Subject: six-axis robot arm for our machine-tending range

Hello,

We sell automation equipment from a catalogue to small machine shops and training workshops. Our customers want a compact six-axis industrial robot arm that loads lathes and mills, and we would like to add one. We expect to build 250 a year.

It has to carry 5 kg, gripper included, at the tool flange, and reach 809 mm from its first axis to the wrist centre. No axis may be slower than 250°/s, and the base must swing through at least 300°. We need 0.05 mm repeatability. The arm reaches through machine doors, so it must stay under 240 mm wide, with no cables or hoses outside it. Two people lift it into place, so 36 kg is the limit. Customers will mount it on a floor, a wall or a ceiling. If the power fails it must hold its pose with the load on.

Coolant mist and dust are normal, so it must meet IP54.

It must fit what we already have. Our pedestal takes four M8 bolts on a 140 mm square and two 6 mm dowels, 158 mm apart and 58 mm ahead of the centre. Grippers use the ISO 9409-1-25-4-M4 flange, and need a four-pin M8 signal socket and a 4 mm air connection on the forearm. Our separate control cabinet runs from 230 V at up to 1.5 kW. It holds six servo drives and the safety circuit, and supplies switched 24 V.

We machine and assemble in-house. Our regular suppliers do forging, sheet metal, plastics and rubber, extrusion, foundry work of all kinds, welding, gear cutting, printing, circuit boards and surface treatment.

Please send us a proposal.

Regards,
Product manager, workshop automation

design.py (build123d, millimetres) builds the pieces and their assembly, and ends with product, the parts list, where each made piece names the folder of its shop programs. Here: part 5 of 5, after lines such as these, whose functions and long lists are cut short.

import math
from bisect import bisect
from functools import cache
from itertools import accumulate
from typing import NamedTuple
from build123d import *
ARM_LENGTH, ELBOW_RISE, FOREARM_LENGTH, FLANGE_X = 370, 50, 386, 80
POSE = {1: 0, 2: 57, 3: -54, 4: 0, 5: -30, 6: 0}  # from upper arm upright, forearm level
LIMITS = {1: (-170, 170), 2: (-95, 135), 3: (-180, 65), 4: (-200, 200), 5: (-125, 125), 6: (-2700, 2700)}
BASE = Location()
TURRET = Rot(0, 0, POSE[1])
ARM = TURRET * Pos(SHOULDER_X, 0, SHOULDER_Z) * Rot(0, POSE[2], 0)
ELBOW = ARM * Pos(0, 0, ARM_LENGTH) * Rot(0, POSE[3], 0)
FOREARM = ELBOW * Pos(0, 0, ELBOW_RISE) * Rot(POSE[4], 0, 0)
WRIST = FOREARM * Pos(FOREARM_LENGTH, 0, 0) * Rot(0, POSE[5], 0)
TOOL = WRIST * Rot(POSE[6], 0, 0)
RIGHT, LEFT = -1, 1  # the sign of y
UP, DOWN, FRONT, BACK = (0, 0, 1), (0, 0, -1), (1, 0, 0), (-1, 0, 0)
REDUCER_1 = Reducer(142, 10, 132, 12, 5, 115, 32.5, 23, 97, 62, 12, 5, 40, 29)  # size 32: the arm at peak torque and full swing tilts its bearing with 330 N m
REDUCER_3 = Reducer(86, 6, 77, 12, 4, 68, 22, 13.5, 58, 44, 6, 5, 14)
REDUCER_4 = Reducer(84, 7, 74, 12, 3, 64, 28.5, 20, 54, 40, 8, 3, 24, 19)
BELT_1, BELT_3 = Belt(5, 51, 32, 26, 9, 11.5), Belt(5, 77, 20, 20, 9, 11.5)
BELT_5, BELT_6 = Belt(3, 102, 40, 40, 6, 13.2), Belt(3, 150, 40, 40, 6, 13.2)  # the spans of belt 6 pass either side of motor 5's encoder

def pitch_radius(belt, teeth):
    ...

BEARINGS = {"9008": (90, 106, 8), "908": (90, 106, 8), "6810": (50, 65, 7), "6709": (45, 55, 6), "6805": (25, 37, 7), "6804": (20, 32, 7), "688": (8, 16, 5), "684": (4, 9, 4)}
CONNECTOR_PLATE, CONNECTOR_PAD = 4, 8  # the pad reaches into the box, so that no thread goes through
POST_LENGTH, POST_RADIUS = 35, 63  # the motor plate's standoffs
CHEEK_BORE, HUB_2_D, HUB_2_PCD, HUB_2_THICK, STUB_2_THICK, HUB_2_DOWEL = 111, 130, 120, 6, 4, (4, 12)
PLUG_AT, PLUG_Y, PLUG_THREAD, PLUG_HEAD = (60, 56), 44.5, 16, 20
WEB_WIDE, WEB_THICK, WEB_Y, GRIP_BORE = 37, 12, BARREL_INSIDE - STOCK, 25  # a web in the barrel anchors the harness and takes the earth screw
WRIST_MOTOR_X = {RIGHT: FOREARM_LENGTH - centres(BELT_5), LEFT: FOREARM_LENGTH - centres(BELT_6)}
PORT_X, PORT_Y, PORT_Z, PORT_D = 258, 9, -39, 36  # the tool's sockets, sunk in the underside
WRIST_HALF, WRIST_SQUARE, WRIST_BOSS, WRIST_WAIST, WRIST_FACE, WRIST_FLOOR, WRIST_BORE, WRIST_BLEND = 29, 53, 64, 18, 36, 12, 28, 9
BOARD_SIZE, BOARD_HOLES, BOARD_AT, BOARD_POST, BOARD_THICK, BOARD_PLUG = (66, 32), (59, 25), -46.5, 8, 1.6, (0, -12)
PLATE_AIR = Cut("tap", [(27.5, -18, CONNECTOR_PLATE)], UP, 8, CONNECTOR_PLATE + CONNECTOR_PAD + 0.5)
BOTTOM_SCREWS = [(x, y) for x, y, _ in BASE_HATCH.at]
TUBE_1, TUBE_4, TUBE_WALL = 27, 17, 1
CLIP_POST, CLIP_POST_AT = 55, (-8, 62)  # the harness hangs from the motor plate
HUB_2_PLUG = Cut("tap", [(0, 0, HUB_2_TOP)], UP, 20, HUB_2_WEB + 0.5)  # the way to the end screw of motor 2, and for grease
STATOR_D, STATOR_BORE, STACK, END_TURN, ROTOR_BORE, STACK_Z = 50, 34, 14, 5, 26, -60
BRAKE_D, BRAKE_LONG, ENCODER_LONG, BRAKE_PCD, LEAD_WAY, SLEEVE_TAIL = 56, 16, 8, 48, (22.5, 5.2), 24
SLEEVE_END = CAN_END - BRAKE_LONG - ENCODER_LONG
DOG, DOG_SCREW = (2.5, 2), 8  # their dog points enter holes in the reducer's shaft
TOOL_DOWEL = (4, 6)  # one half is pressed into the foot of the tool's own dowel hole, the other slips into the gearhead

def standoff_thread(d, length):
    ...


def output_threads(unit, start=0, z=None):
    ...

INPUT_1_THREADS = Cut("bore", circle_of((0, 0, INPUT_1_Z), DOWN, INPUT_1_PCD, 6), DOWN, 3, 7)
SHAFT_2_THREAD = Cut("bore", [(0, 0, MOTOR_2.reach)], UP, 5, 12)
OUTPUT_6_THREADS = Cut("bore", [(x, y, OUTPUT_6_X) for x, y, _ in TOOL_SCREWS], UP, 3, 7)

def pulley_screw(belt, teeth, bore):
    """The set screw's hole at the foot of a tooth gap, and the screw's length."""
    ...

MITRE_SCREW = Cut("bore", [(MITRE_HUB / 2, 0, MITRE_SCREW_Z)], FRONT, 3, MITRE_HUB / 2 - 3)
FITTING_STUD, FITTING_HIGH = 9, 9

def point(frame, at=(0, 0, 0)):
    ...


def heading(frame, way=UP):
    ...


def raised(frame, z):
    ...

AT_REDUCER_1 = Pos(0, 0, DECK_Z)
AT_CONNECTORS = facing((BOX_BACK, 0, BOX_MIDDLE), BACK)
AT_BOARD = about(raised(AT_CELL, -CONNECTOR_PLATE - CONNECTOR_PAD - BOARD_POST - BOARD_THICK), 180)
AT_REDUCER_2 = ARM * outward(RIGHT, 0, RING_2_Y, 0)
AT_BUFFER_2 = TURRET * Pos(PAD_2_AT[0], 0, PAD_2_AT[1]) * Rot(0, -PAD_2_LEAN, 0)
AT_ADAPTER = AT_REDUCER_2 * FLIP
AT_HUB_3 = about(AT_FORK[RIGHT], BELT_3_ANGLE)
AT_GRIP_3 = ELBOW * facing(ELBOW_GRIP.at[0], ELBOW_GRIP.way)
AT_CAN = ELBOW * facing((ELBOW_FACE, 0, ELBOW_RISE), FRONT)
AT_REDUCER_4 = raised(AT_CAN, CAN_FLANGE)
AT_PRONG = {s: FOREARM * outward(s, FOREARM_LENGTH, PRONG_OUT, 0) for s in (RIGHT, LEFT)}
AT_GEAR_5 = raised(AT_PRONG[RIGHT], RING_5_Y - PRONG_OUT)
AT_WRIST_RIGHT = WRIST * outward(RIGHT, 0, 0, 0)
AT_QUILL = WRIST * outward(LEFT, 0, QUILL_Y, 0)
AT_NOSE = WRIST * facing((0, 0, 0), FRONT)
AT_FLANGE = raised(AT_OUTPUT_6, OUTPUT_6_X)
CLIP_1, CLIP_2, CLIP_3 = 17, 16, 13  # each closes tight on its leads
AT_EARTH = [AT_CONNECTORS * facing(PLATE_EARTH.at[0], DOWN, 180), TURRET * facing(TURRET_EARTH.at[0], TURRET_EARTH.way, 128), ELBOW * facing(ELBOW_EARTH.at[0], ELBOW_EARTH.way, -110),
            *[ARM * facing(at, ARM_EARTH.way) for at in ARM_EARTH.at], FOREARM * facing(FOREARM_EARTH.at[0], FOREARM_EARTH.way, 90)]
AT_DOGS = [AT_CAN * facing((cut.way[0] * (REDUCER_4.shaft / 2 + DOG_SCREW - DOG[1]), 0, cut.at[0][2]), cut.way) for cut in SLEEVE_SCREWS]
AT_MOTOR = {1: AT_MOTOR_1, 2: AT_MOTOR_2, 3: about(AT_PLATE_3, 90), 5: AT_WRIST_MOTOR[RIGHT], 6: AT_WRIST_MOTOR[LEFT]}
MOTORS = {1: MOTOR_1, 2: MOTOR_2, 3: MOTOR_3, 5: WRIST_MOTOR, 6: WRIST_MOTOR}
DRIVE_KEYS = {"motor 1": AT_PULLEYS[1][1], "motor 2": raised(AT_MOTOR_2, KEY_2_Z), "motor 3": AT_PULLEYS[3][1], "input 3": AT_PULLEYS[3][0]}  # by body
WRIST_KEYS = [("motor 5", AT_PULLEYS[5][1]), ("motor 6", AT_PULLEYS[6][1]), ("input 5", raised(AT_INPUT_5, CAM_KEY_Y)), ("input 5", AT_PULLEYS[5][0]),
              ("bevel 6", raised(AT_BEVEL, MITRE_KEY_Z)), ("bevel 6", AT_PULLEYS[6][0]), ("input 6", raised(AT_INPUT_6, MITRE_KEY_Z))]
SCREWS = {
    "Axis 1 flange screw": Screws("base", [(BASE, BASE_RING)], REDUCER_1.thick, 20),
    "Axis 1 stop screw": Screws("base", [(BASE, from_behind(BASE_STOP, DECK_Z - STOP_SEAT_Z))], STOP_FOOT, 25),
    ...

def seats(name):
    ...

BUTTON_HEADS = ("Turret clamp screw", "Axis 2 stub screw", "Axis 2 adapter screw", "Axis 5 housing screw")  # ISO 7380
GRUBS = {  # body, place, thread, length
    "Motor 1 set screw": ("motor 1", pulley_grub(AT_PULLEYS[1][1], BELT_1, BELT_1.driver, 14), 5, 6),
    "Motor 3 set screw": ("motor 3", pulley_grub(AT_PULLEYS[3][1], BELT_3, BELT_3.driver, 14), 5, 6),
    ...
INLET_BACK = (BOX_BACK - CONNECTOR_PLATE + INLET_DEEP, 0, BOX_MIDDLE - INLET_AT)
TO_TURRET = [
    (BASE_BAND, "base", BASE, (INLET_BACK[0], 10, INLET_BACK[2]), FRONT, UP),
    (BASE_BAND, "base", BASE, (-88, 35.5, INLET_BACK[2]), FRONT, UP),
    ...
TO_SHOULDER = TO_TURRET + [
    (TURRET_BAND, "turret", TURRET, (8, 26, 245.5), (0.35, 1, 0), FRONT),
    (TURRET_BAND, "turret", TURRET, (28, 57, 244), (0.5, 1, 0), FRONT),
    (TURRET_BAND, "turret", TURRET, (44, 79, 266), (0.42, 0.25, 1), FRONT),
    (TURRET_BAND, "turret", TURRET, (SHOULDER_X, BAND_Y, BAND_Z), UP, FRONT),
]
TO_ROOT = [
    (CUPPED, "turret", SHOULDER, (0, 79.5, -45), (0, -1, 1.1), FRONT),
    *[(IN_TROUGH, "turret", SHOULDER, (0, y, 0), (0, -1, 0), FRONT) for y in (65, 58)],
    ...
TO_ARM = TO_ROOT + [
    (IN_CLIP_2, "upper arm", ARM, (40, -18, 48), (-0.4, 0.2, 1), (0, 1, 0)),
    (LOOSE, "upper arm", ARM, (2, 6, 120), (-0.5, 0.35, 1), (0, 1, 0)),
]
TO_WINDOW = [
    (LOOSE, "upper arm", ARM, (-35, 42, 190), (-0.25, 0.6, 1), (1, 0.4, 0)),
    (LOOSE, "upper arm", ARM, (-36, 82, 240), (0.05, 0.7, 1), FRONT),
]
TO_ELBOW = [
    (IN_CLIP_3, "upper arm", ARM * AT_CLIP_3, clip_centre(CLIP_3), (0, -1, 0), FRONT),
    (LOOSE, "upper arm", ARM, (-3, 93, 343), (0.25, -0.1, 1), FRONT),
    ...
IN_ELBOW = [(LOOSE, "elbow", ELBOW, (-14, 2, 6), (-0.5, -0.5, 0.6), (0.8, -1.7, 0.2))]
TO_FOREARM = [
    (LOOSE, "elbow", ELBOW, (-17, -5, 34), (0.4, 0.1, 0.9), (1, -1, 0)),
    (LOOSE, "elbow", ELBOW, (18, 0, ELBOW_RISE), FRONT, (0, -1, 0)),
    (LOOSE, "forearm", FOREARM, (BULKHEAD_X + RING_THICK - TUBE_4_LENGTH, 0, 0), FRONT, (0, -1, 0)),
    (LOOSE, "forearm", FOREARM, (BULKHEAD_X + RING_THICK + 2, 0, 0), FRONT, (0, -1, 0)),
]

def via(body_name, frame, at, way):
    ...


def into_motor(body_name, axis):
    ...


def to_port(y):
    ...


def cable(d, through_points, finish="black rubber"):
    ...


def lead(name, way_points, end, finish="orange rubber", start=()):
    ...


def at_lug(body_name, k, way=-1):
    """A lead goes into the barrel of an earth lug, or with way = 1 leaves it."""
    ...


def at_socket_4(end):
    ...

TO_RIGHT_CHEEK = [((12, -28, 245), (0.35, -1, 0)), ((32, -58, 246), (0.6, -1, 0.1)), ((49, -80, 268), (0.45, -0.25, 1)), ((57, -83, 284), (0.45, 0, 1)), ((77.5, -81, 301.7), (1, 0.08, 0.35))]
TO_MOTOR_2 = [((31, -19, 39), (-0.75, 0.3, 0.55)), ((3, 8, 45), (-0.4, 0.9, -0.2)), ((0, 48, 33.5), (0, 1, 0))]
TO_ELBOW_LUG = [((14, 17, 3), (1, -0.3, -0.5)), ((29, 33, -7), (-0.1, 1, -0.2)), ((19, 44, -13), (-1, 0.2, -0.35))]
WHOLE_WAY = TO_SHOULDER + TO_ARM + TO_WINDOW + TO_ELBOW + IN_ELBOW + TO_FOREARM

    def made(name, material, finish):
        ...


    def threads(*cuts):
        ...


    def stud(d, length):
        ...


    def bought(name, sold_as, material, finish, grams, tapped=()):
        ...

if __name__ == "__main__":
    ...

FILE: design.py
    def reducer(axis, sold_as, grams, output=(), shaft=(), finish="grey steel"):
        return (bought(f"Reducer {axis} housing", sold_as, "alloy steel", finish, grams[0]) | bought(f"Reducer {axis} output", sold_as, "bearing steel", "bright steel", grams[1], threads(*output))
                | bought(f"Reducer {axis} input", sold_as, "alloy steel", "bright steel", grams[2], threads(*shaft)))

    def servo(axis, watts, torque, brake, case, rotor, tapped=()):
        sold_as = f"AC servomotor {watts} W, {torque} N m, 200 V, {MOTORS[axis].side} frame, keyed shaft {MOTORS[axis].shaft} x {MOTORS[axis].reach}, to {7000 if axis > 3 else 6000} rpm, with 24 V spring brake {brake} N m, absolute encoder 20 bit and PTC thermal protector"
        return bought(f"Motor {axis} case", sold_as, "aluminium", "black paint", case) | bought(f"Motor {axis} rotor", sold_as, "steel", "bright steel", rotor, threads(*tapped))

    def bearing(name, size, grams, kind=None):
        sold_as = (kind or f"sealed ball bearing {size}-2RS C3") + ", " + " x ".join(map(str, BEARINGS[size]))
        return bought(f"{name} outer", sold_as, "bearing steel", "bright steel", round(0.65 * grams, 1)) | bought(f"{name} inner", sold_as, "bearing steel", "bright steel", round(0.35 * grams, 1))

    def belt(axis, size, grams):
        return {f"Axis {axis} belt": {"bought": f"timing belt HTD {size.pitch}M, {size.pitch} mm pitch, {size.width} wide, {size.pitch * size.teeth} long", "material": "rubber", "finish": "black rubber", "grams": grams, "flexible": True}}

    def pulley(name, size, bore, grams, flanges="two flanges"):
        return bought(name, f"timing pulley HTD {size.pitch}M, {size.driver} teeth, bore {bore} with keyway, {flanges}", "aluminium 6061", "aluminium", grams, threads(pulley_screw(size, size.driver, bore)[0]._replace(depth=pitch_radius(size, size.driver) - bore / 2)))

    def each(name, first=1, last=None):
        return [f"{name}-{k}" for k in range(first, (last or len(seats(name))) + 1)]

    def one(*names):
        return [name if name[-1].isdigit() and "-" in name[-3:] or name[0] == "@" else f"{name}-1" for name in names]

    def put(names, frame=BASE, way=UP, travel=60):
        return {"put": one(*names) if isinstance(names, list) else one(names), "from": heading(frame, way), "travel": travel}

    def steer(name, frame, *moves):
        return {"put": one(name), "path": [[b - a for a, b in zip(point(frame), point(frame, move))] for move in moves]}

    def first(*names):
        return {"put": one(*names)}

    def tighten(name):
        if name in GRUBS:
            return [put(name, GRUBS[name][1], UP, 15)]
        steps, done = [], 0
        for frame, cut in SCREWS[name].threads:
            steps.append(put(each(name, done + 1, done + len(cut.at)), frame, cut.way, SCREWS[name].length + 10))
            done += len(cut.at)
        return steps

    def earth(screw, *lugs):
        return [*(put(f"{name}-{k}", AT_EARTH[k - 1]) for k in lugs for name in ("Earth lug", "Earth lock washer")), *tighten(screw)]

    def drive_key_in(body_name):
        return put(f"Drive key-{list(DRIVE_KEYS).index(body_name) + 1}", DRIVE_KEYS[body_name], BACK, 10)

    def wrist_key_in(k):
        return put(f"Wrist key-{k}", WRIST_KEYS[k - 1][1], BACK, 6)

    def group(name, *steps):
        return {"group": name, "steps": list(steps)}

    def unit(axis):
        return [f"Reducer {axis} {part}" for part in ("housing", "output", "input")]

    def rings(name, k=1):
        return [f"{name} outer-{k}", f"{name} inner-{k}"]

    def motor_group(axis, key, plate, wheel):
        return group(f"motor {axis}", first(f"Motor {axis} case", f"Motor {axis} rotor"), key, put(plate, AT_MOTOR[axis]), *tighten(f"Axis {axis} motor screw"), put(wheel, AT_MOTOR[axis]), *tighten(f"Motor {axis} set screw"))

    def hinge(name, on, moves, frame, way=UP, axis=None):
        span = {"range": [limit - POSE[axis] for limit in LIMITS[axis]]} if axis else {}
        return {"name": name, "type": "hinge", "on": on, "moves": moves, "at": point(frame), "axis": heading(frame, way), **span}

    def pose(seconds, *angles):
        return {"move": {f"axis {axis}": angle - POSE[axis] for axis, angle in enumerate(angles, 1)}, "seconds": seconds}

    CAST, BAR, SILVER, BLACK, RUBBER = "aluminium A356", "aluminium 6061-T6", "#c9cbce paint", "#1c1c1e plastic", "rubber NBR"
    pieces = {}
    for entry in [
        *[made(name, CAST, SILVER) for name in ("Base", "Turret", "Upper arm", "Elbow housing", "Forearm")],
        *[made(name, "ABS", BLACK) for name in ("Shoulder cover", "Right elbow cover", "Left elbow cover", "Right forearm cover", "Left forearm cover")],
        *[made(f"{name} gasket", "foam", "black rubber") for name in ("Bottom", "Connector", "Inlet", "Battery", "Shoulder", "Duct", "Elbow", "Forearm")],
        *[made(name, BAR, "aluminium") for name in ("Axis 1 pulley", "Axis 1 tube ring", "Axis 4 tube ring", "Axis 1 cable tube", "Axis 4 cable tube", "Connector plate", "Axis 2 motor adapter",
                                                    "Axis 3 hub plate", "Axis 3 stub", "Axis 4 motor can", "Axis 5 gear housing", "Axis 5 gear cover", "Wrist quill", "Wrist bearing carrier")],
        made("Saddle lid", BAR, SILVER),
        made("Axis 1 motor plate", "mild steel S235", "zinc steel"),
        *[made(name, "aluminium 5052-H32", "aluminium") for name in ("Bottom plate", "Battery lid", "Axis 3 motor plate", "Wrist motor plate", "Turret cable clamp")],
        *[made(name, "steel C45", "bright steel") for name in ("Axis 2 nose ring", "Axis 2 hub plate", "Axis 2 stub", "Axis 4 rotor sleeve", "Axis 5 input shaft", "Bevel shaft")],
        made("Axis 1 stop pin", "alloy steel 42CrMo4", "blackened steel"),
        *[made(name, "TPU", "grey rubber") for name in ("Axis 3 buffer", "Axis 3 pad")],
        made("Turret clamp liner", RUBBER, "black rubber"),
        made("Axis 2 cable guide", "PA12", "white plastic"),
        made("Wrist body", BAR, "#1a1a1c paint"),
        made("Tool flange", "alloy steel 42CrMo4", "nickel"),
        made("Battery board", "FR4", "green plastic"),
        reducer(1, "strain wave reducer, hollow size 32 with pulley flange, 100 to 1, 137 N m, to 4800 rpm, bore 29, with crossed roller bearing for 580 N m", (2650, 800, 300), [output_threads(REDUCER_1)], [INPUT_1_THREADS]),
        reducer(2, "strain wave reducer, high-torque cup set 32, 80 to 1, 153 N m", (350, 110, 430)),
        reducer(3, "strain wave reducer, flat unit 25, 100 to 1, 47 N m, with crossed roller bearing and keyed input shaft", (740, 270, 70), [output_threads(REDUCER_3, 30)]),
        reducer(4, "strain wave reducer, hollow size 17 with cross-drilled input shaft, 80 to 1, 22 N m, bore 19", (720, 205, 75), [output_threads(REDUCER_4)]),
        reducer(5, "strain wave reducer, high-torque cup set 14, 80 to 1, 10 N m", (28, 14, 48)),
        reducer(6, "strain wave reducer, square-flange gearhead 14, 50 to 1, 5.4 N m, with crossed roller bearing and keyed input shaft", (260, 95, 20), [OUTPUT_6_THREADS], finish="#1a1a1c paint"),
        servo(1, 400, 1.27, 1.3, 1300, 300), servo(2, 600, 1.91, 1.9, 1650, 400, [SHAFT_2_THREAD]), servo(3, 200, 0.64, 1.3, 1020, 230), servo(5, 100, 0.32, 0.32, 520, 90), servo(6, 100, 0.32, 0.32, 520, 90),
        *[bought(f"Motor 4 {part}", "frameless torque motor 50 x 14, bore 26, 0.42 N m, 200 V, to 7000 rpm, with PTC thermal protector", "steel", finish, grams) for part, finish, grams in (("stator", "copper", 110), ("rotor", "bright steel", 35))],
        *[bought(name, "spring-applied brake 0.5 N m, 24 V, hollow, bore 24, 56 x 16", "steel", "grey steel", grams) for name, grams in (("Axis 4 brake", 170), ("Axis 4 brake disc", 25))],
        *[bought(name, "hollow-shaft multi-turn absolute encoder 20 bit, bore 24, 56 x 8", "aluminium", "aluminium", grams) for name, grams in (("Axis 4 encoder", 30), ("Axis 4 encoder ring", 12))],
        bearing("Axis 2 bearing", "9008", 120, "sealed thin-section ball bearing C3"), bearing("Axis 3 bearing", "6810", 52), bearing("Motor 4 bearing", "6805", 22), bearing("Axis 5 bearing", "6804", 18), bearing("Bevel bearing", "688", 4),
        bearing("Axis 2 roller bearing", "908", 135, "sealed slim crossed roller bearing"), bearing("Axis 5 main bearing", "6709", 25), bearing("Input 5 bearing", "688", 4), bearing("Input 5 tail bearing", "684", 1),
        belt(1, BELT_1, 9), belt(3, BELT_3, 13), belt(5, BELT_5, 5), belt(6, BELT_6, 7),
        pulley("Motor 1 pulley", BELT_1, 14, 36), pulley("Motor 3 pulley", BELT_3, 14, 19), pulley("Wrist motor pulley", BELT_5, 8, 27),
        pulley("Axis 3 pulley", BELT_3, 14, 17, "one flange"), pulley("Wrist pulley", BELT_5, 8, 19, "no flange"),
        bought("Drive key", "parallel key 5 x 5 x 12, round ends, DIN 6885 A", "steel C45", "bright steel", 2),
        bought("Wrist key", "parallel key 2 x 2 x 8, round ends, DIN 6885 A", "steel C45", "bright steel", 0.2),
        bought("Sleeve set screw", "set screw M4 x 8 with dog point, ISO 4028, thread lock", "steel", "blackened steel", 0.6, stud(4, DOG_SCREW - DOG[1])),
        bought("Motor 2 seal ring", "hardened and ground inner ring 14 x 20 x 13", "bearing steel", "bright steel", 16),
        bought("Motor 2 end washer", "shaft end washer 5.3 x 18 x 2, hardened", "steel", "blackened steel", 3.6),
        bought("Axis 2 shim", "shim ring 90 x 94, chosen from 0.3 to 0.7 thick", "steel", "bright steel", 2.3),
        bought("Root clip spacer", "spacer sleeve 4.3 x 7 x 7", "aluminium", "aluminium", 0.5),
        bought("Axis 5 shim", "shim ring 20 x 23, chosen from 0.3 to 0.7 thick", "steel", "bright steel", 0.4),
        bought("Mitre spacer", "ground spacer ring 8 x 10, chosen from 1.8 to 2.2 long", "steel", "bright steel", 0.4),
        bought("Motor 4 liner", "stator end insulator 50 x 47.5 x 7, class F", "PA6-GF30", "black plastic", 2),
        bought("Mitre gear", "mitre bevel gear, module 1, 20 teeth, bore 8 with keyway, hardened", "steel C45", "blackened steel", 14, threads(MITRE_SCREW._replace(depth=4.5))),
        bought("Motor standoff", "hexagon standoff M5 x 35, male and female, thread lock", "steel", "zinc steel", 15, stud(5, 8) + threads(standoff_thread(5, POST_LENGTH))),
        bought("Clip standoff", "hexagon standoff M4 x 55, male and female, thread lock", "steel", "zinc steel", 17, stud(4, 4) + threads(standoff_thread(4, CLIP_POST))),
        *[bought(f"{name} cable clamp", f"lined P-clip {d} for M4", "steel", "zinc steel", grams) for name, d, grams in (("Base", CLIP_1, 4), ("Root", CLIP_2, 4), ("Arm", CLIP_3, 3))],
        *[bought(f"Axis {axis} cable bush", f"open grommet bush for a {d - 2 * TUBE_WALL} mm bore", "PA6", "black plastic", grams) for axis, d, grams in ((1, TUBE_1, 0.6), (4, TUBE_4, 0.4))],
        bought("Board standoff", "hexagon standoff M3 x 8, male and female", "brass", "brass", 1.5, stud(3, 6) + threads(standoff_thread(3, BOARD_POST))),
        *[bought(f"Axis {axis} cable grip", f"slit multi-cable insert for a {bore} mm bore", RUBBER, "black rubber", grams) for axis, bore, grams in ((1, TUBE_1 - 2 * TUBE_WALL, 4), (3, GRIP_BORE, 5), (4, TUBE_4 - 2 * TUBE_WALL, 1.5))],
        *[bought(name, f"hardened dowel pin {d} m6 x {length}, steel, ISO 8734", "bearing steel", "bright steel", grams)
          for name, (d, length), grams in (("Axis 2 dowel", HUB_2_DOWEL, 1.2), ("Flange dowel", TOOL_DOWEL, 0.6))],
        bought("Axis 2 buffer", "polyurethane buffer pad 22 x 40 x 12, 90 Shore A", "TPU", "black rubber", 12),
        bought("Bottom shim", "shim ring 3 x 6 x 1, DIN 988", "stainless steel 304", "bright steel", 0.2),
        bought("Crotch buffer plug", "barbed rubber blanking plug 50", RUBBER, "black rubber", 12),
        bought("Elbow plug", "screw plug M16 x 1.5 with seal", "aluminium", "aluminium", 6, stud(PLUG_THREAD, 7)),
        bought("Axis 2 plug", "screw plug M20 x 1.5 with seal", "aluminium", "aluminium", 10, stud(HUB_2_PLUG.d, 7)),
        bought("Lid O-ring", "O-ring 69 x 1.5 NBR", RUBBER, "black rubber", 0.5),
        bought("Adapter O-ring", "O-ring 82 x 1.5 NBR", RUBBER, "black rubber", 0.6),
        bought("Motor 2 lip seal", "rotary shaft seal 20 x 52 x 7, type A, NBR", RUBBER, "black rubber", 18),
        bought("Main connector", "heavy-duty modular connector, bulkhead housing 10 B, keyed, 20 power contacts 16 A 500 V, 36 signal contacts and earth", "zinc", "grey paint", 230),
        bought("Motor 4 connector", "latching plug and socket with mounting ear, keyed, 16 crimp contacts 5 A 500 V", "PA6", "black plastic", 9),
        bought("Earth lug", "crimp ring terminal M4, 1.5 mm2", "copper", "tin", 0.8),
        bought("Earth lock washer", "serrated lock washer for M4", "spring steel", "zinc steel", 0.2),
        bought("Air union", "push-in bulkhead union M8 x 1 for 4 mm air tube, 10 bar, with sealing ring", "brass", "nickel", 8, stud(8, FITTING_STUD)),
        bought("Tool socket", "circular connector M8, 4 pins, keyed, panel, 30 V, 3 A, with sealing ring and cap", "brass", "nickel", 7, stud(8, FITTING_STUD)),
        # Cap screws are class 12.9. Thread lock also seals the holes that go through; it cracks ABS, so the covers' screws have a patch, and take 0.2 N m.
        {name: {"bought": f"ISO4762 M{s.threads[0][1].d}x{s.length}" + ("" if "earth" in name.lower() else ", nylon patch" if "cover" in name or "Battery" in name else ", thread lock"), "finish": "blackened steel"} for name, s in SCREWS.items()},
        {name: {"bought": "ISO10642 M3x8, thread lock"} for name in ("Bottom screw", "Lid screw")},
        {name: {"bought": f"ISO7380 M{SCREWS[name].threads[0][1].d}x{SCREWS[name].length}, thread lock"} for name in BUTTON_HEADS},
        {name: {"bought": f"ISO4026 M{d}x{length}, thread lock"} for name, (_, _, d, length) in GRUBS.items()},
    ]:
        pieces |= entry

    def lug(*copies):
        return [f"{name}-{k}" for k in copies for name in ("Earth lug", "Earth lock washer")]

    bodies = {
        "base": one("Base"),
        "input 1": one("Reducer 1 input", "Axis 1 pulley"),
        "motor 1": one("Motor 1 rotor", "Motor 1 pulley"),
        "turret": one("Turret", "Reducer 1 output", *lug(2), "Axis 1 cable grip", "Axis 1 tube ring", "Axis 1 cable tube", "Axis 1 cable bush", "Saddle lid", "Lid O-ring", "Axis 2 hub plate", "Axis 2 plug", "Axis 2 dowel", "Axis 2 stub", "Axis 2 shim", "Axis 2 cable guide",
                      "Reducer 2 output", "Axis 2 bearing inner", "Axis 2 roller bearing outer", "Axis 2 buffer", "Turret cable clamp", *each("Turret clamp liner", 1, 2), *each("Shoulder gasket", 1, 2), *each("Duct gasket", 1, 2), *each("Shoulder cover", 1, 2)),
        "upper arm": one("Upper arm", "Axis 2 bearing outer", "Reducer 2 housing", "Axis 2 nose ring", "Axis 2 roller bearing inner", "Axis 2 motor adapter", "Adapter O-ring", "Motor 2 lip seal", "Motor 2 case", "Root clip spacer", "Root cable clamp",
                         "Axis 3 hub plate", "Axis 3 stub", "Axis 3 buffer", "Axis 3 pad", "Reducer 3 output", "Axis 3 bearing inner", "Axis 3 motor plate", "Motor 3 case", "Axis 3 belt", "Arm cable clamp", "Motor 4 connector", *lug(4, 5, 6),
                         *each("Elbow gasket", 1, 2), "Right elbow cover", "Left elbow cover"),
        "motor 2": one("Motor 2 rotor", "Motor 2 seal ring", "Motor 2 end washer", "Reducer 2 input"),
        "input 3": one("Reducer 3 input", "Axis 3 pulley-1"),
        "motor 3": one("Motor 3 rotor", "Motor 3 pulley-1"),
        "elbow": one("Elbow housing", "Elbow plug", "Axis 3 cable grip", "Axis 3 bearing outer", "Reducer 3 housing", "Reducer 4 housing", "Axis 4 motor can", "Motor 4 liner", "Motor 4 stator", "Motor 4 bearing outer", "Axis 4 brake", "Axis 4 encoder", *lug(3)),
        "motor 4": one("Reducer 4 input", "Axis 4 rotor sleeve", *each("Sleeve set screw", 1, 2), "Motor 4 rotor", "Motor 4 bearing inner", "Axis 4 brake disc", "Axis 4 encoder ring"),
        "forearm": one("Forearm", "Reducer 4 output", "Axis 4 tube ring", "Axis 4 cable tube", "Axis 4 cable bush", "Axis 4 cable grip", "Crotch buffer plug", "Tool socket", "Air union-2", *lug(7),
                       "Axis 5 gear housing", "Reducer 5 housing", "Axis 5 gear cover", "Axis 5 main bearing inner", "Input 5 bearing outer", "Wrist bearing carrier", "Axis 5 bearing outer",
                       *each("Wrist motor plate", 1, 2), "Motor 5 case", "Motor 6 case", "Axis 5 belt", "Axis 6 belt", *each("Forearm gasket", 1, 2), "Right forearm cover", "Left forearm cover"),
        "input 5": one("Reducer 5 input", "Axis 5 input shaft", "Input 5 bearing inner", "Input 5 tail bearing inner", "Wrist pulley-1"),
        "motor 5": one("Motor 5 rotor", "Wrist motor pulley-1"),
        "motor 6": one("Motor 6 rotor", "Wrist motor pulley-2"),
        "wrist": one("Wrist body", "Reducer 5 output", "Axis 5 main bearing outer", "Input 5 tail bearing outer", "Axis 5 bearing inner", "Axis 5 shim", "Wrist quill", *each("Bevel bearing outer", 1, 2), "Reducer 6 housing"),
        "bevel 6": one("Bevel shaft", *each("Bevel bearing inner", 1, 2), "Mitre gear-1", "Wrist pulley-2"),
        "input 6": one("Reducer 6 input", "Mitre spacer", "Mitre gear-2"),
        "flange": one("Tool flange", "Flange dowel", "Reducer 6 output"),
    }
    for name, keyed in (("Drive key", DRIVE_KEYS), ("Wrist key", [body_name for body_name, _ in WRIST_KEYS])):
        for k, body_name in enumerate(keyed, 1):
            bodies[body_name].append(f"{name}-{k}")
    for name, (body_name, *_) in (SCREWS | GRUBS).items():
        bodies[body_name] += each(name) if name in SCREWS else one(name)

    ACROSS, RIGHTWARD = (0, 1, 0), (0, -1, 0)
    product = {
        "name": "Six-axis industrial robot arm, 5 kg payload, 809 mm reach",
        "yearly": 250,
        "pieces": pieces,
        "bodies": bodies,
        # One ring of each bearing is pressed: the inner one where a shaft turns under a belt's pull. The other comes off by hand, except at the shoulder, where it is bonded.
        "joins": [one(a, b) + [how] for a, b, how in [
            ("Axis 1 cable tube", "Axis 1 tube ring", "glue"), ("Axis 4 cable tube", "Axis 4 tube ring", "glue"),
            ("Axis 2 bearing outer", "Upper arm", "press"), ("Axis 2 roller bearing inner", "Axis 2 nose ring", "press"), ("Motor 2 lip seal", "Axis 2 motor adapter", "press"),
            ("Axis 2 roller bearing outer", "Axis 2 hub plate", "glue"), ("Axis 2 bearing inner", "Axis 2 stub", "glue"), ("Axis 2 dowel", "Turret", "press"),
            ("Root clip spacer", "Axis 2 motor adapter", "glue"), ("Turret clamp liner-1", "Turret", "glue"), ("Turret clamp liner-2", "Turret cable clamp", "glue"),
            ("Axis 3 bearing outer", "Elbow housing", "press"), ("Axis 3 cable grip", "Elbow housing", "press"),
            ("Motor 4 stator", "Axis 4 motor can", "glue"), ("Motor 4 liner", "Axis 4 motor can", "glue"), ("Motor 4 rotor", "Axis 4 rotor sleeve", "glue"), ("Axis 4 encoder ring", "Axis 4 rotor sleeve", "glue"),
            ("Motor 4 bearing inner", "Axis 4 rotor sleeve", "press"),
            ("Axis 5 bearing outer", "Wrist bearing carrier", "press"), ("Axis 5 main bearing outer", "Wrist body", "press"), ("Crotch buffer plug", "Forearm", "press"),
            ("Input 5 bearing inner", "Axis 5 input shaft", "press"), ("Input 5 tail bearing inner", "Axis 5 input shaft", "press"),
            *[(f"Bevel bearing inner-{k}", "Bevel shaft", "press") for k in (1, 2)],
            *[(f"Axis {axis} cable bush", f"Axis {axis} cable tube", "glue") for axis in (1, 4)],
            *[(f"Axis {axis} cable grip", f"Axis {axis} cable tube", "press") for axis in (1, 4)],
            ("Axis 2 buffer", "Turret", "glue"), ("Axis 3 buffer", "Upper arm", "glue"), ("Axis 3 pad", "Upper arm", "glue"),
            ("Flange dowel", "Tool flange", "press"),
            *[(f"Duct gasket-{k}", "Turret", "glue") for k in (1, 2)]]],
        "joints": [
            hinge("axis 1", "base", "turret", AT_REDUCER_1, UP, 1),
            hinge("axis 2", "turret", "upper arm", ARM, ACROSS, 2),
            hinge("axis 3", "upper arm", "elbow", ELBOW, ACROSS, 3),
            hinge("axis 4", "elbow", "forearm", AT_REDUCER_4, UP, 4),
            hinge("axis 5", "forearm", "wrist", WRIST, ACROSS, 5),
            hinge("axis 6", "wrist", "flange", AT_FLANGE, UP, 6),
            hinge("input 1", "base", "input 1", AT_REDUCER_1),
            hinge("motor 1", "base", "motor 1", AT_MOTOR[1]),
            hinge("motor 2", "upper arm", "motor 2", AT_MOTOR[2], DOWN),
            hinge("input 3", "upper arm", "input 3", AT_HUB_3, DOWN),
            hinge("motor 3", "upper arm", "motor 3", AT_MOTOR[3], DOWN),
            hinge("motor 4", "elbow", "motor 4", AT_CAN),
            hinge("input 5", "forearm", "input 5", AT_PRONG[RIGHT], DOWN),
            hinge("motor 5", "forearm", "motor 5", AT_MOTOR[5], DOWN),
            hinge("input 6", "wrist", "input 6", raised(AT_NOSE, WRIST_FACE)),
            hinge("bevel 6", "wrist", "bevel 6", AT_QUILL),
            hinge("motor 6", "forearm", "motor 6", AT_MOTOR[6]),
        ],
        "couples": [
            *[{"follows": follower, "drive": f"axis {axis}", "ratio": ratio, "between": one(f"Reducer {axis} input", f"Reducer {axis} {part}"), "unit": True} for axis, follower, ratio, part in [
                (1, "input 1", -100, "output"), (2, "motor 2", 80, "output"), (3, "input 3", 101, "housing"), (4, "motor 4", -80, "output"), (5, "input 5", -80, "output"), (6, "input 6", -50, "output")]],
            {"follows": "motor 1", "drive": "input 1", "between": one("Motor 1 pulley", "Axis 1 pulley"), "belt": "Axis 1 belt-1"},
            {"follows": "motor 3", "drive": "input 3", "between": ["Motor 3 pulley-1", "Axis 3 pulley-1"], "belt": "Axis 3 belt-1"},
            {"follows": "motor 5", "drive": "input 5", "between": ["Wrist motor pulley-1", "Wrist pulley-1"], "belt": "Axis 5 belt-1"},
            {"follows": "bevel 6", "drive": "input 6", "ratio": -1, "between": ["Mitre gear-1", "Mitre gear-2"]},
            {"follows": "motor 6", "drive": "bevel 6", "between": ["Wrist motor pulley-2", "Wrist pulley-2"], "belt": "Axis 6 belt-1"},
        ],
        # No rating is over the reducer's or over what motor and gearing give: axis 1 has 1.27 N m x 123 x 0.5, axis 2 1.91 N m x 80 x 0.78, and its reducer takes 4000 rpm at full speed.
        # On a wall, with 5 kg at full reach, the controller keeps axis 1 within 46 degrees of the plumb line.
        "drives": [{"joint": f"axis {axis}", "by": one(f"Motor {axis} {'stator' if axis == 4 else 'case'}", f"Motor {axis} rotor"), "rated": rated, "peak": peak, "speed": speed, "brake": True, **({"with": "axis 5"} if axis == 6 else {})}
                   for axis, rated, peak, speed in [(1, 78, 137, 285), (2, 119, 233, 300), (3, 45, 110, 330), (4, 22, 43, 500), (5, 10, 30, 500), (6, 5.4, 18, 800)]],
        "tools": [{"on": "Tool flange-1", "at": point(TOOL, (FLANGE_X, 0, 0)), "payload_kg": 5}],

        # Rails, from the cabinet through the main connector; each has its fuse or trip there:
        #   325 V bus, six servo amplifiers: 8.4, 15, 4.8, 4, 3 and 3 A peak for motors 1 to 6, a third of that lasting; 18 power contacts of 16 A, cores of 0.75, 0.5 and 0.25 mm2.
        #   24 V, 2 A: one switched output for each of the six brakes, 0.3 A each, with a common return: 7 signal contacts. 24 V, 1 A: the tool socket, 4 contacts.
        #   5 V, 0.6 A: six absolute encoders, each to its amplifier's feedback input, which also reads the thermal protector: 24 contacts, and one for the screens.
        #   3.6 V, 0.3 mA, from the battery board's 2.6 Ah cell: it keeps the turn counts for a year without power, spliced to the encoder pairs behind the connector.
        # The harness is made as robot harnesses are, of loose, greased ETFE cores in braided sleeves, which slide on each other as a joint twists.
        # A motor's sleeve holds phases and earth (1.1 to 1.4 across), the brake pair (0.85) and the encoder's pairs in one screen (3).
        # The stop button, guard switch and enabling switch are the cabinet's: on two channels they cut the amplifiers' torque and the 24 V of the brakes.
        # The connector plate and every casting above the base have an earth screw of their own, on bare metal; the earth leads are 1.5 mm2, and none flexes at its crimp.
        # The harness is held on every link, so that each length takes one axis. Axis 1 winds a loop of 400 mm in the base. At axis 2 it goes from the turret's clamp
        # through the trough, and a U of 270 mm rolls on the drum to the clip in the root. Axes 3 and 4 twist it between the arm's clip and two grips.
        "cables": [
            cable(6, via("base", BASE, (INLET_BACK[0], -8, INLET_BACK[2] - 22), FRONT) + into_motor("base", 1), "orange rubber"),
            lead("motor 2", TO_SHOULDER + TO_ROOT, [p for at, way in TO_MOTOR_2 for p in via("upper arm", ARM, at, way)] + into_motor("upper arm", 2)),
            lead("motor 3", TO_SHOULDER + TO_ARM, into_motor("upper arm", 3)),
            lead("motor 4", TO_SHOULDER + TO_ARM, via("upper arm", ARM, (-17, 48, 185), (0, 0.9, 0.8)) + at_socket_4(1)),
            lead("motor 4", TO_ELBOW, via("elbow", ELBOW, (7, 3, 14), (0.5, -0.25, 1)) + via("elbow", AT_CAN, (0, -LEAD_WAY[0], SLEEVE_END - 6), UP), start=at_socket_4(-1)),
            cable(4, via("elbow", AT_CAN, (0, -LEAD_WAY[0], SLEEVE_END - 6), UP) + via("elbow", AT_CAN, (0, -LEAD_WAY[0], STACK_Z - END_TURN), UP), "orange rubber"),
            lead("motor 5", WHOLE_WAY, via("forearm", FOREARM, (WRIST_MOTOR_X[LEFT] - 10, 7, 25), FRONT) + via("forearm", FOREARM, (WRIST_MOTOR_X[LEFT] + 20, 10, 25), (1, 0, -0.1)) + into_motor("forearm", 5)),
            lead("motor 6", WHOLE_WAY, into_motor("forearm", 6)),
            lead("tool", WHOLE_WAY, to_port(PORT_Y), "black rubber"),
            lead("air", WHOLE_WAY[2:], to_port(-PORT_Y), "blue plastic", via("base", AT_CONNECTORS, (*PLATE_AIR.at[0][:2], CONNECTOR_PLATE - FITTING_STUD), DOWN)),
            cable(3, via("base", BASE, (INLET_BACK[0], -8, INLET_BACK[2] + 18), FRONT) + via("base", BASE, (-103, -4, 100), UP) + via("base", AT_BOARD, (*BOARD_PLUG, 0), UP)),
            cable(2.5, via("base", BASE, (INLET_BACK[0], -14, INLET_BACK[2] - 6), FRONT) + via("base", BASE, (-117, -21, 72), UP) + at_lug("base", 1), "green rubber"),
            lead("branch earth", TO_TURRET, [p for at, way in TO_RIGHT_CHEEK for p in via("turret", TURRET, at, way)] + at_lug("turret", 2), "green rubber"),
            lead("earth", TO_SHOULDER + TO_ARM + TO_WINDOW[:1], via("upper arm", ARM, (-58, 76, 242), (-0.2, 0.5, 1)) + at_lug("upper arm", 4), "green rubber"),
            lead("branch earth", TO_ELBOW, [p for at, way in TO_ELBOW_LUG for p in via("elbow", ELBOW, at, way)] + at_lug("elbow", 3), "green rubber", at_lug("upper arm", 5, 1) + via("upper arm", ARM, (-26, 90, 257), (-1, 0.7, 0))),
            lead("earth", TO_ELBOW + IN_ELBOW + TO_FOREARM, via("forearm", FOREARM, (194, -34, 14), (0.4, -1, 0.5)) + via("forearm", FOREARM, (206, -44, 27), (1, 0, 0.5)) + at_lug("forearm", 7), "green rubber",
                 at_lug("upper arm", 6, 1) + via("upper arm", ARM, (-20, 96, 257), (-1, 0.1, 0))),
        ],
        # The harness, its contacts crimped, is drawn in from the base upward as the links go on, ahead of each grip, clamp and lid; then the plugs' housings are clipped on.
        "order": [
            first("Base"),
            group("reducer 1", first(*unit(1)), put("Axis 1 pulley", way=DOWN), *tighten("Axis 1 pulley screw")), put("@reducer 1", travel=80), *tighten("Axis 1 flange screw"),
            steer("Axis 1 stop pin", BASE, (0, 0, -55), (-35, 0, 0), (0, 0, -170)), *tighten("Axis 1 stop screw"), put(each("Motor standoff", 1, 4), way=DOWN, travel=200),
            motor_group(1, drive_key_in("motor 1"), "Axis 1 motor plate", "Motor 1 pulley"), put("@motor 1", way=DOWN, travel=170), *tighten("Axis 1 plate screw"), {"put": one("Axis 1 belt"), "in_place": "wound"},
            group("turret", first("Turret"), put("Axis 2 buffer", AT_BUFFER_2), *earth("Turret earth screw", 2)), put("@turret"),
            group("tube 1", first("Axis 1 tube ring"), put("Axis 1 cable tube", way=DOWN), put("Axis 1 cable bush", way=DOWN)), put("@tube 1", travel=330), *tighten("Axis 1 output screw"),
            put("Clip standoff", way=DOWN, travel=150), put("Base cable clamp", way=DOWN, travel=90), *tighten("Base clip screw"), put("Axis 1 cable grip", travel=240),
            group("lid", first("Saddle lid"), put("Lid O-ring", way=DOWN)), put("@lid", travel=200), *tighten("Lid screw"),
            group("upper arm", first("Upper arm"), put("Axis 3 buffer", ARM, RIGHTWARD, 20), put("Axis 3 pad", ARM, BACK, 30)), put("@upper arm", ARM, UP, 220),
            put("Reducer 2 housing", ARM, RIGHTWARD), put("Axis 2 nose ring", ARM, RIGHTWARD), *tighten("Axis 2 flange screw"), put(rings("Axis 2 roller bearing"), ARM, RIGHTWARD), put("Axis 2 dowel", TURRET, RIGHTWARD),
            group("hub 2", first("Axis 2 hub plate"), put("Reducer 2 output", TURRET, ACROSS), *tighten("Axis 2 output screw")), put("@hub 2", TURRET, RIGHTWARD), *tighten("Axis 2 hub screw"),
            group("drive 2", first("Axis 2 motor adapter"), put("Motor 2 lip seal", AT_REDUCER_2), put("Adapter O-ring", AT_REDUCER_2), put("Root clip spacer", AT_ADAPTER, UP, 90),
                  put(["Motor 2 case", "Motor 2 rotor"], AT_ADAPTER, UP, 120), *tighten("Axis 2 motor screw"),
                  put("Motor 2 seal ring", AT_REDUCER_2), drive_key_in("motor 2"), put("Reducer 2 input", AT_REDUCER_2), put("Motor 2 end washer", AT_REDUCER_2), *tighten("Axis 2 shaft screw")),
            put("@drive 2", ARM, ACROSS, 210), *tighten("Axis 2 adapter screw"), put("Axis 2 plug", TURRET, RIGHTWARD),
            steer("Root cable clamp", ARM, (0, 63, 0), (0, 0, 25), (-15, 0, 25), (0, -20, 0), (-72, 0, 180), (0, 100, 0)), *tighten("Root clip screw"),
            put(rings("Axis 2 bearing"), ARM, ACROSS), put("Axis 2 shim", TURRET, ACROSS), put("Axis 2 stub", TURRET, ACROSS), *tighten("Axis 2 stub screw"),
            put("Axis 2 cable guide", TURRET, ACROSS, 80), *tighten("Cable guide screw"), put("Turret clamp liner-1", TURRET, ACROSS),
            group("clamp", first("Turret cable clamp"), put("Turret clamp liner-2", TURRET, RIGHTWARD)), put("@clamp", TURRET, ACROSS), *tighten("Turret clamp screw"),
            group("rotor 4", first("Axis 4 rotor sleeve"), put("Motor 4 rotor", AT_CAN, DOWN)),
            group("can", first("Axis 4 motor can"), put("Motor 4 liner", AT_CAN, UP, 80), put("Motor 4 stator", AT_CAN, UP, 80)),
            group("drive 4", first(*unit(4)), put("@rotor 4", AT_CAN, DOWN), *[put(f"Sleeve set screw-{k}", at, UP, 15) for k, at in enumerate(AT_DOGS, 1)], put("@can", AT_CAN, DOWN, 120), put(rings("Motor 4 bearing"), AT_CAN, DOWN),
                  put(["Axis 4 brake", "Axis 4 brake disc"], AT_CAN, DOWN), put(["Axis 4 encoder", "Axis 4 encoder ring"], AT_CAN, DOWN), *tighten("Axis 4 brake screw")),
            group("elbow", first("Elbow housing"), put(rings("Axis 3 bearing"), ELBOW, ACROSS), put("@drive 4", AT_CAN, UP, 120), *tighten("Axis 4 flange screw"), put("Elbow plug", ELBOW, ACROSS), *earth("Elbow earth screw", 3)),
            put("@elbow", ARM, UP, 160), put(unit(3), ARM, RIGHTWARD), *tighten("Axis 3 flange screw"),
            put("Axis 3 hub plate", ARM, RIGHTWARD), *tighten("Axis 3 hub screw"), *tighten("Axis 3 output screw"), put("Axis 3 stub", ARM, ACROSS), *tighten("Axis 3 stub screw"), put("Axis 3 cable grip", AT_GRIP_3),
            drive_key_in("input 3"), put("Axis 3 pulley-1", ARM, RIGHTWARD), *tighten("Input 3 set screw"),
            motor_group(3, drive_key_in("motor 3"), "Axis 3 motor plate", "Motor 3 pulley-1"), put("@motor 3", ARM, RIGHTWARD, 120), *tighten("Axis 3 plate screw"), {"put": one("Axis 3 belt"), "in_place": "wound"},
            put("Motor 4 connector", ARM, ACROSS), *tighten("Socket screw"), put("Arm cable clamp", ARM, ACROSS), *tighten("Arm clip screw"), *earth("Arm earth screw", 4, 5, 6),
            put("Forearm", FOREARM, FRONT),
            group("tube 4", first("Axis 4 tube ring"), put("Axis 4 cable tube", FOREARM, BACK), put("Axis 4 cable bush", FOREARM, BACK)), put("@tube 4", FOREARM, FRONT, 400), *tighten("Axis 4 output screw"),
            put("Axis 4 cable grip", FOREARM, FRONT, 270), put("Crotch buffer plug", FOREARM, FRONT, 110), put(["Tool socket", "Air union-2"], FOREARM, DOWN), *earth("Forearm earth screw", 7),
            group("wrist", first("Wrist body"), put(rings("Axis 5 main bearing"), AT_WRIST_RIGHT)), put("@wrist", FOREARM, FRONT, 90),
            put("Axis 5 gear housing", AT_GEAR_5), *tighten("Axis 5 housing screw"), put("Reducer 5 housing", AT_GEAR_5), put("Reducer 5 output", AT_GEAR_5), *tighten("Axis 5 output screw"),
            group("input 5", first("Axis 5 input shaft"), wrist_key_in(3), put("Reducer 5 input", AT_GEAR_5), put(rings("Input 5 bearing"), AT_GEAR_5), put(rings("Input 5 tail bearing"), AT_GEAR_5, DOWN)),
            put("@input 5", AT_GEAR_5), put("Axis 5 gear cover", AT_GEAR_5), *tighten("Axis 5 flange screw"),
            group("bevel shaft", first("Bevel shaft"), put(rings("Bevel bearing", 2), AT_QUILL, DOWN)),
            group("quill", first("Wrist quill"), put("@bevel shaft", AT_QUILL), put(rings("Bevel bearing", 1), AT_QUILL, DOWN), wrist_key_in(5), put("Mitre gear-1", AT_QUILL, DOWN), *tighten("Bevel gear set screw")),
            put("@quill", AT_QUILL), *tighten("Quill screw"), put("Axis 5 shim", AT_QUILL),
            group("carrier", first("Wrist bearing carrier"), put(rings("Axis 5 bearing"), AT_QUILL, DOWN)), put("@carrier", AT_QUILL), *tighten("Carrier screw"),
            group("gearhead", first(*unit(6)), put("Mitre spacer", AT_NOSE, DOWN), wrist_key_in(7), put("Mitre gear-2", AT_NOSE, DOWN), *tighten("Input 6 set screw")), put("@gearhead", AT_NOSE), *tighten("Gearhead screw"),
            group("flange", first("Tool flange"), put("Flange dowel", AT_NOSE, DOWN)), put("@flange", AT_NOSE), *tighten("Tool flange screw"),
            wrist_key_in(4), put("Wrist pulley-1", FOREARM, RIGHTWARD), *tighten("Input 5 set screw"), wrist_key_in(6), put("Wrist pulley-2", FOREARM, ACROSS), *tighten("Bevel pulley set screw"),
            motor_group(5, wrist_key_in(1), "Wrist motor plate-1", "Wrist motor pulley-1"), put("@motor 5", FOREARM, RIGHTWARD, 120), *tighten("Axis 5 plate screw"),
            motor_group(6, wrist_key_in(2), "Wrist motor plate-2", "Wrist motor pulley-2"), put("@motor 6", FOREARM, ACROSS, 120), *tighten("Axis 6 plate screw"),
            {"put": one("Axis 5 belt"), "in_place": "wound"}, {"put": one("Axis 6 belt"), "in_place": "wound"},
            group("connectors", first("Connector plate"), put("Connector gasket", AT_CONNECTORS, DOWN), put("Inlet gasket", AT_CONNECTORS), put("Main connector", AT_CONNECTORS), *tighten("Connector screw"), put("Air union-1", AT_CONNECTORS),
                  *earth("Earth screw", 1), put(each("Board standoff", 1, 4), AT_CONNECTORS, DOWN), put("Battery board", AT_CONNECTORS, DOWN), *tighten("Board screw")),
            put("@connectors", way=BACK), *tighten("Connector plate screw"), put("Battery gasket", way=BACK), put("Battery lid", way=BACK), *tighten("Battery lid screw"),
            put("Bottom gasket", way=DOWN), put(each("Bottom shim", 1, len(BOTTOM_SCREWS)), way=DOWN), put("Bottom plate", way=DOWN), *tighten("Bottom screw"),
            *[put(name, frame, way) for frame, way, names in [
                (TURRET, RIGHTWARD, ["Shoulder gasket-1", "Duct gasket-1", "Shoulder cover-1"]), (TURRET, ACROSS, ["Shoulder gasket-2", "Duct gasket-2", "Shoulder cover-2"]),
                (ARM, RIGHTWARD, ["Elbow gasket-1", "Right elbow cover"]), (ARM, ACROSS, ["Elbow gasket-2", "Left elbow cover"]),
                (FOREARM, RIGHTWARD, ["Forearm gasket-1", "Right forearm cover"]), (FOREARM, ACROSS, ["Forearm gasket-2", "Left forearm cover"])] for name in names],
            *tighten("Shoulder cover screw"), *tighten("Elbow cover screw"), *tighten("Forearm cover screw"),
        ],
        "show": [
            pose(1, -60, 30, 0, 0, 60, 0), pose(0.6, -60, 55, 5, 0, 30, 90), pose(0.9, -20, 0, -30, 90, 45, 180),
            pose(1.1, 115, 15, -10, -70, 80, -90), pose(0.7, 115, 60, -15, 0, 45, -180), pose(0.7, 90, 10, -20, 0, -60, 0), pose(1, *POSE.values())],
        "stands": False,
        "mounted": ["Base-1"],
        "spec": {"grams": 32000, "volts": 230, "watts": 1500, "ip": 54, "mates": [["Tool flange-1", "PCD 25"], ["Base-1", "holes 140"]]},
    }
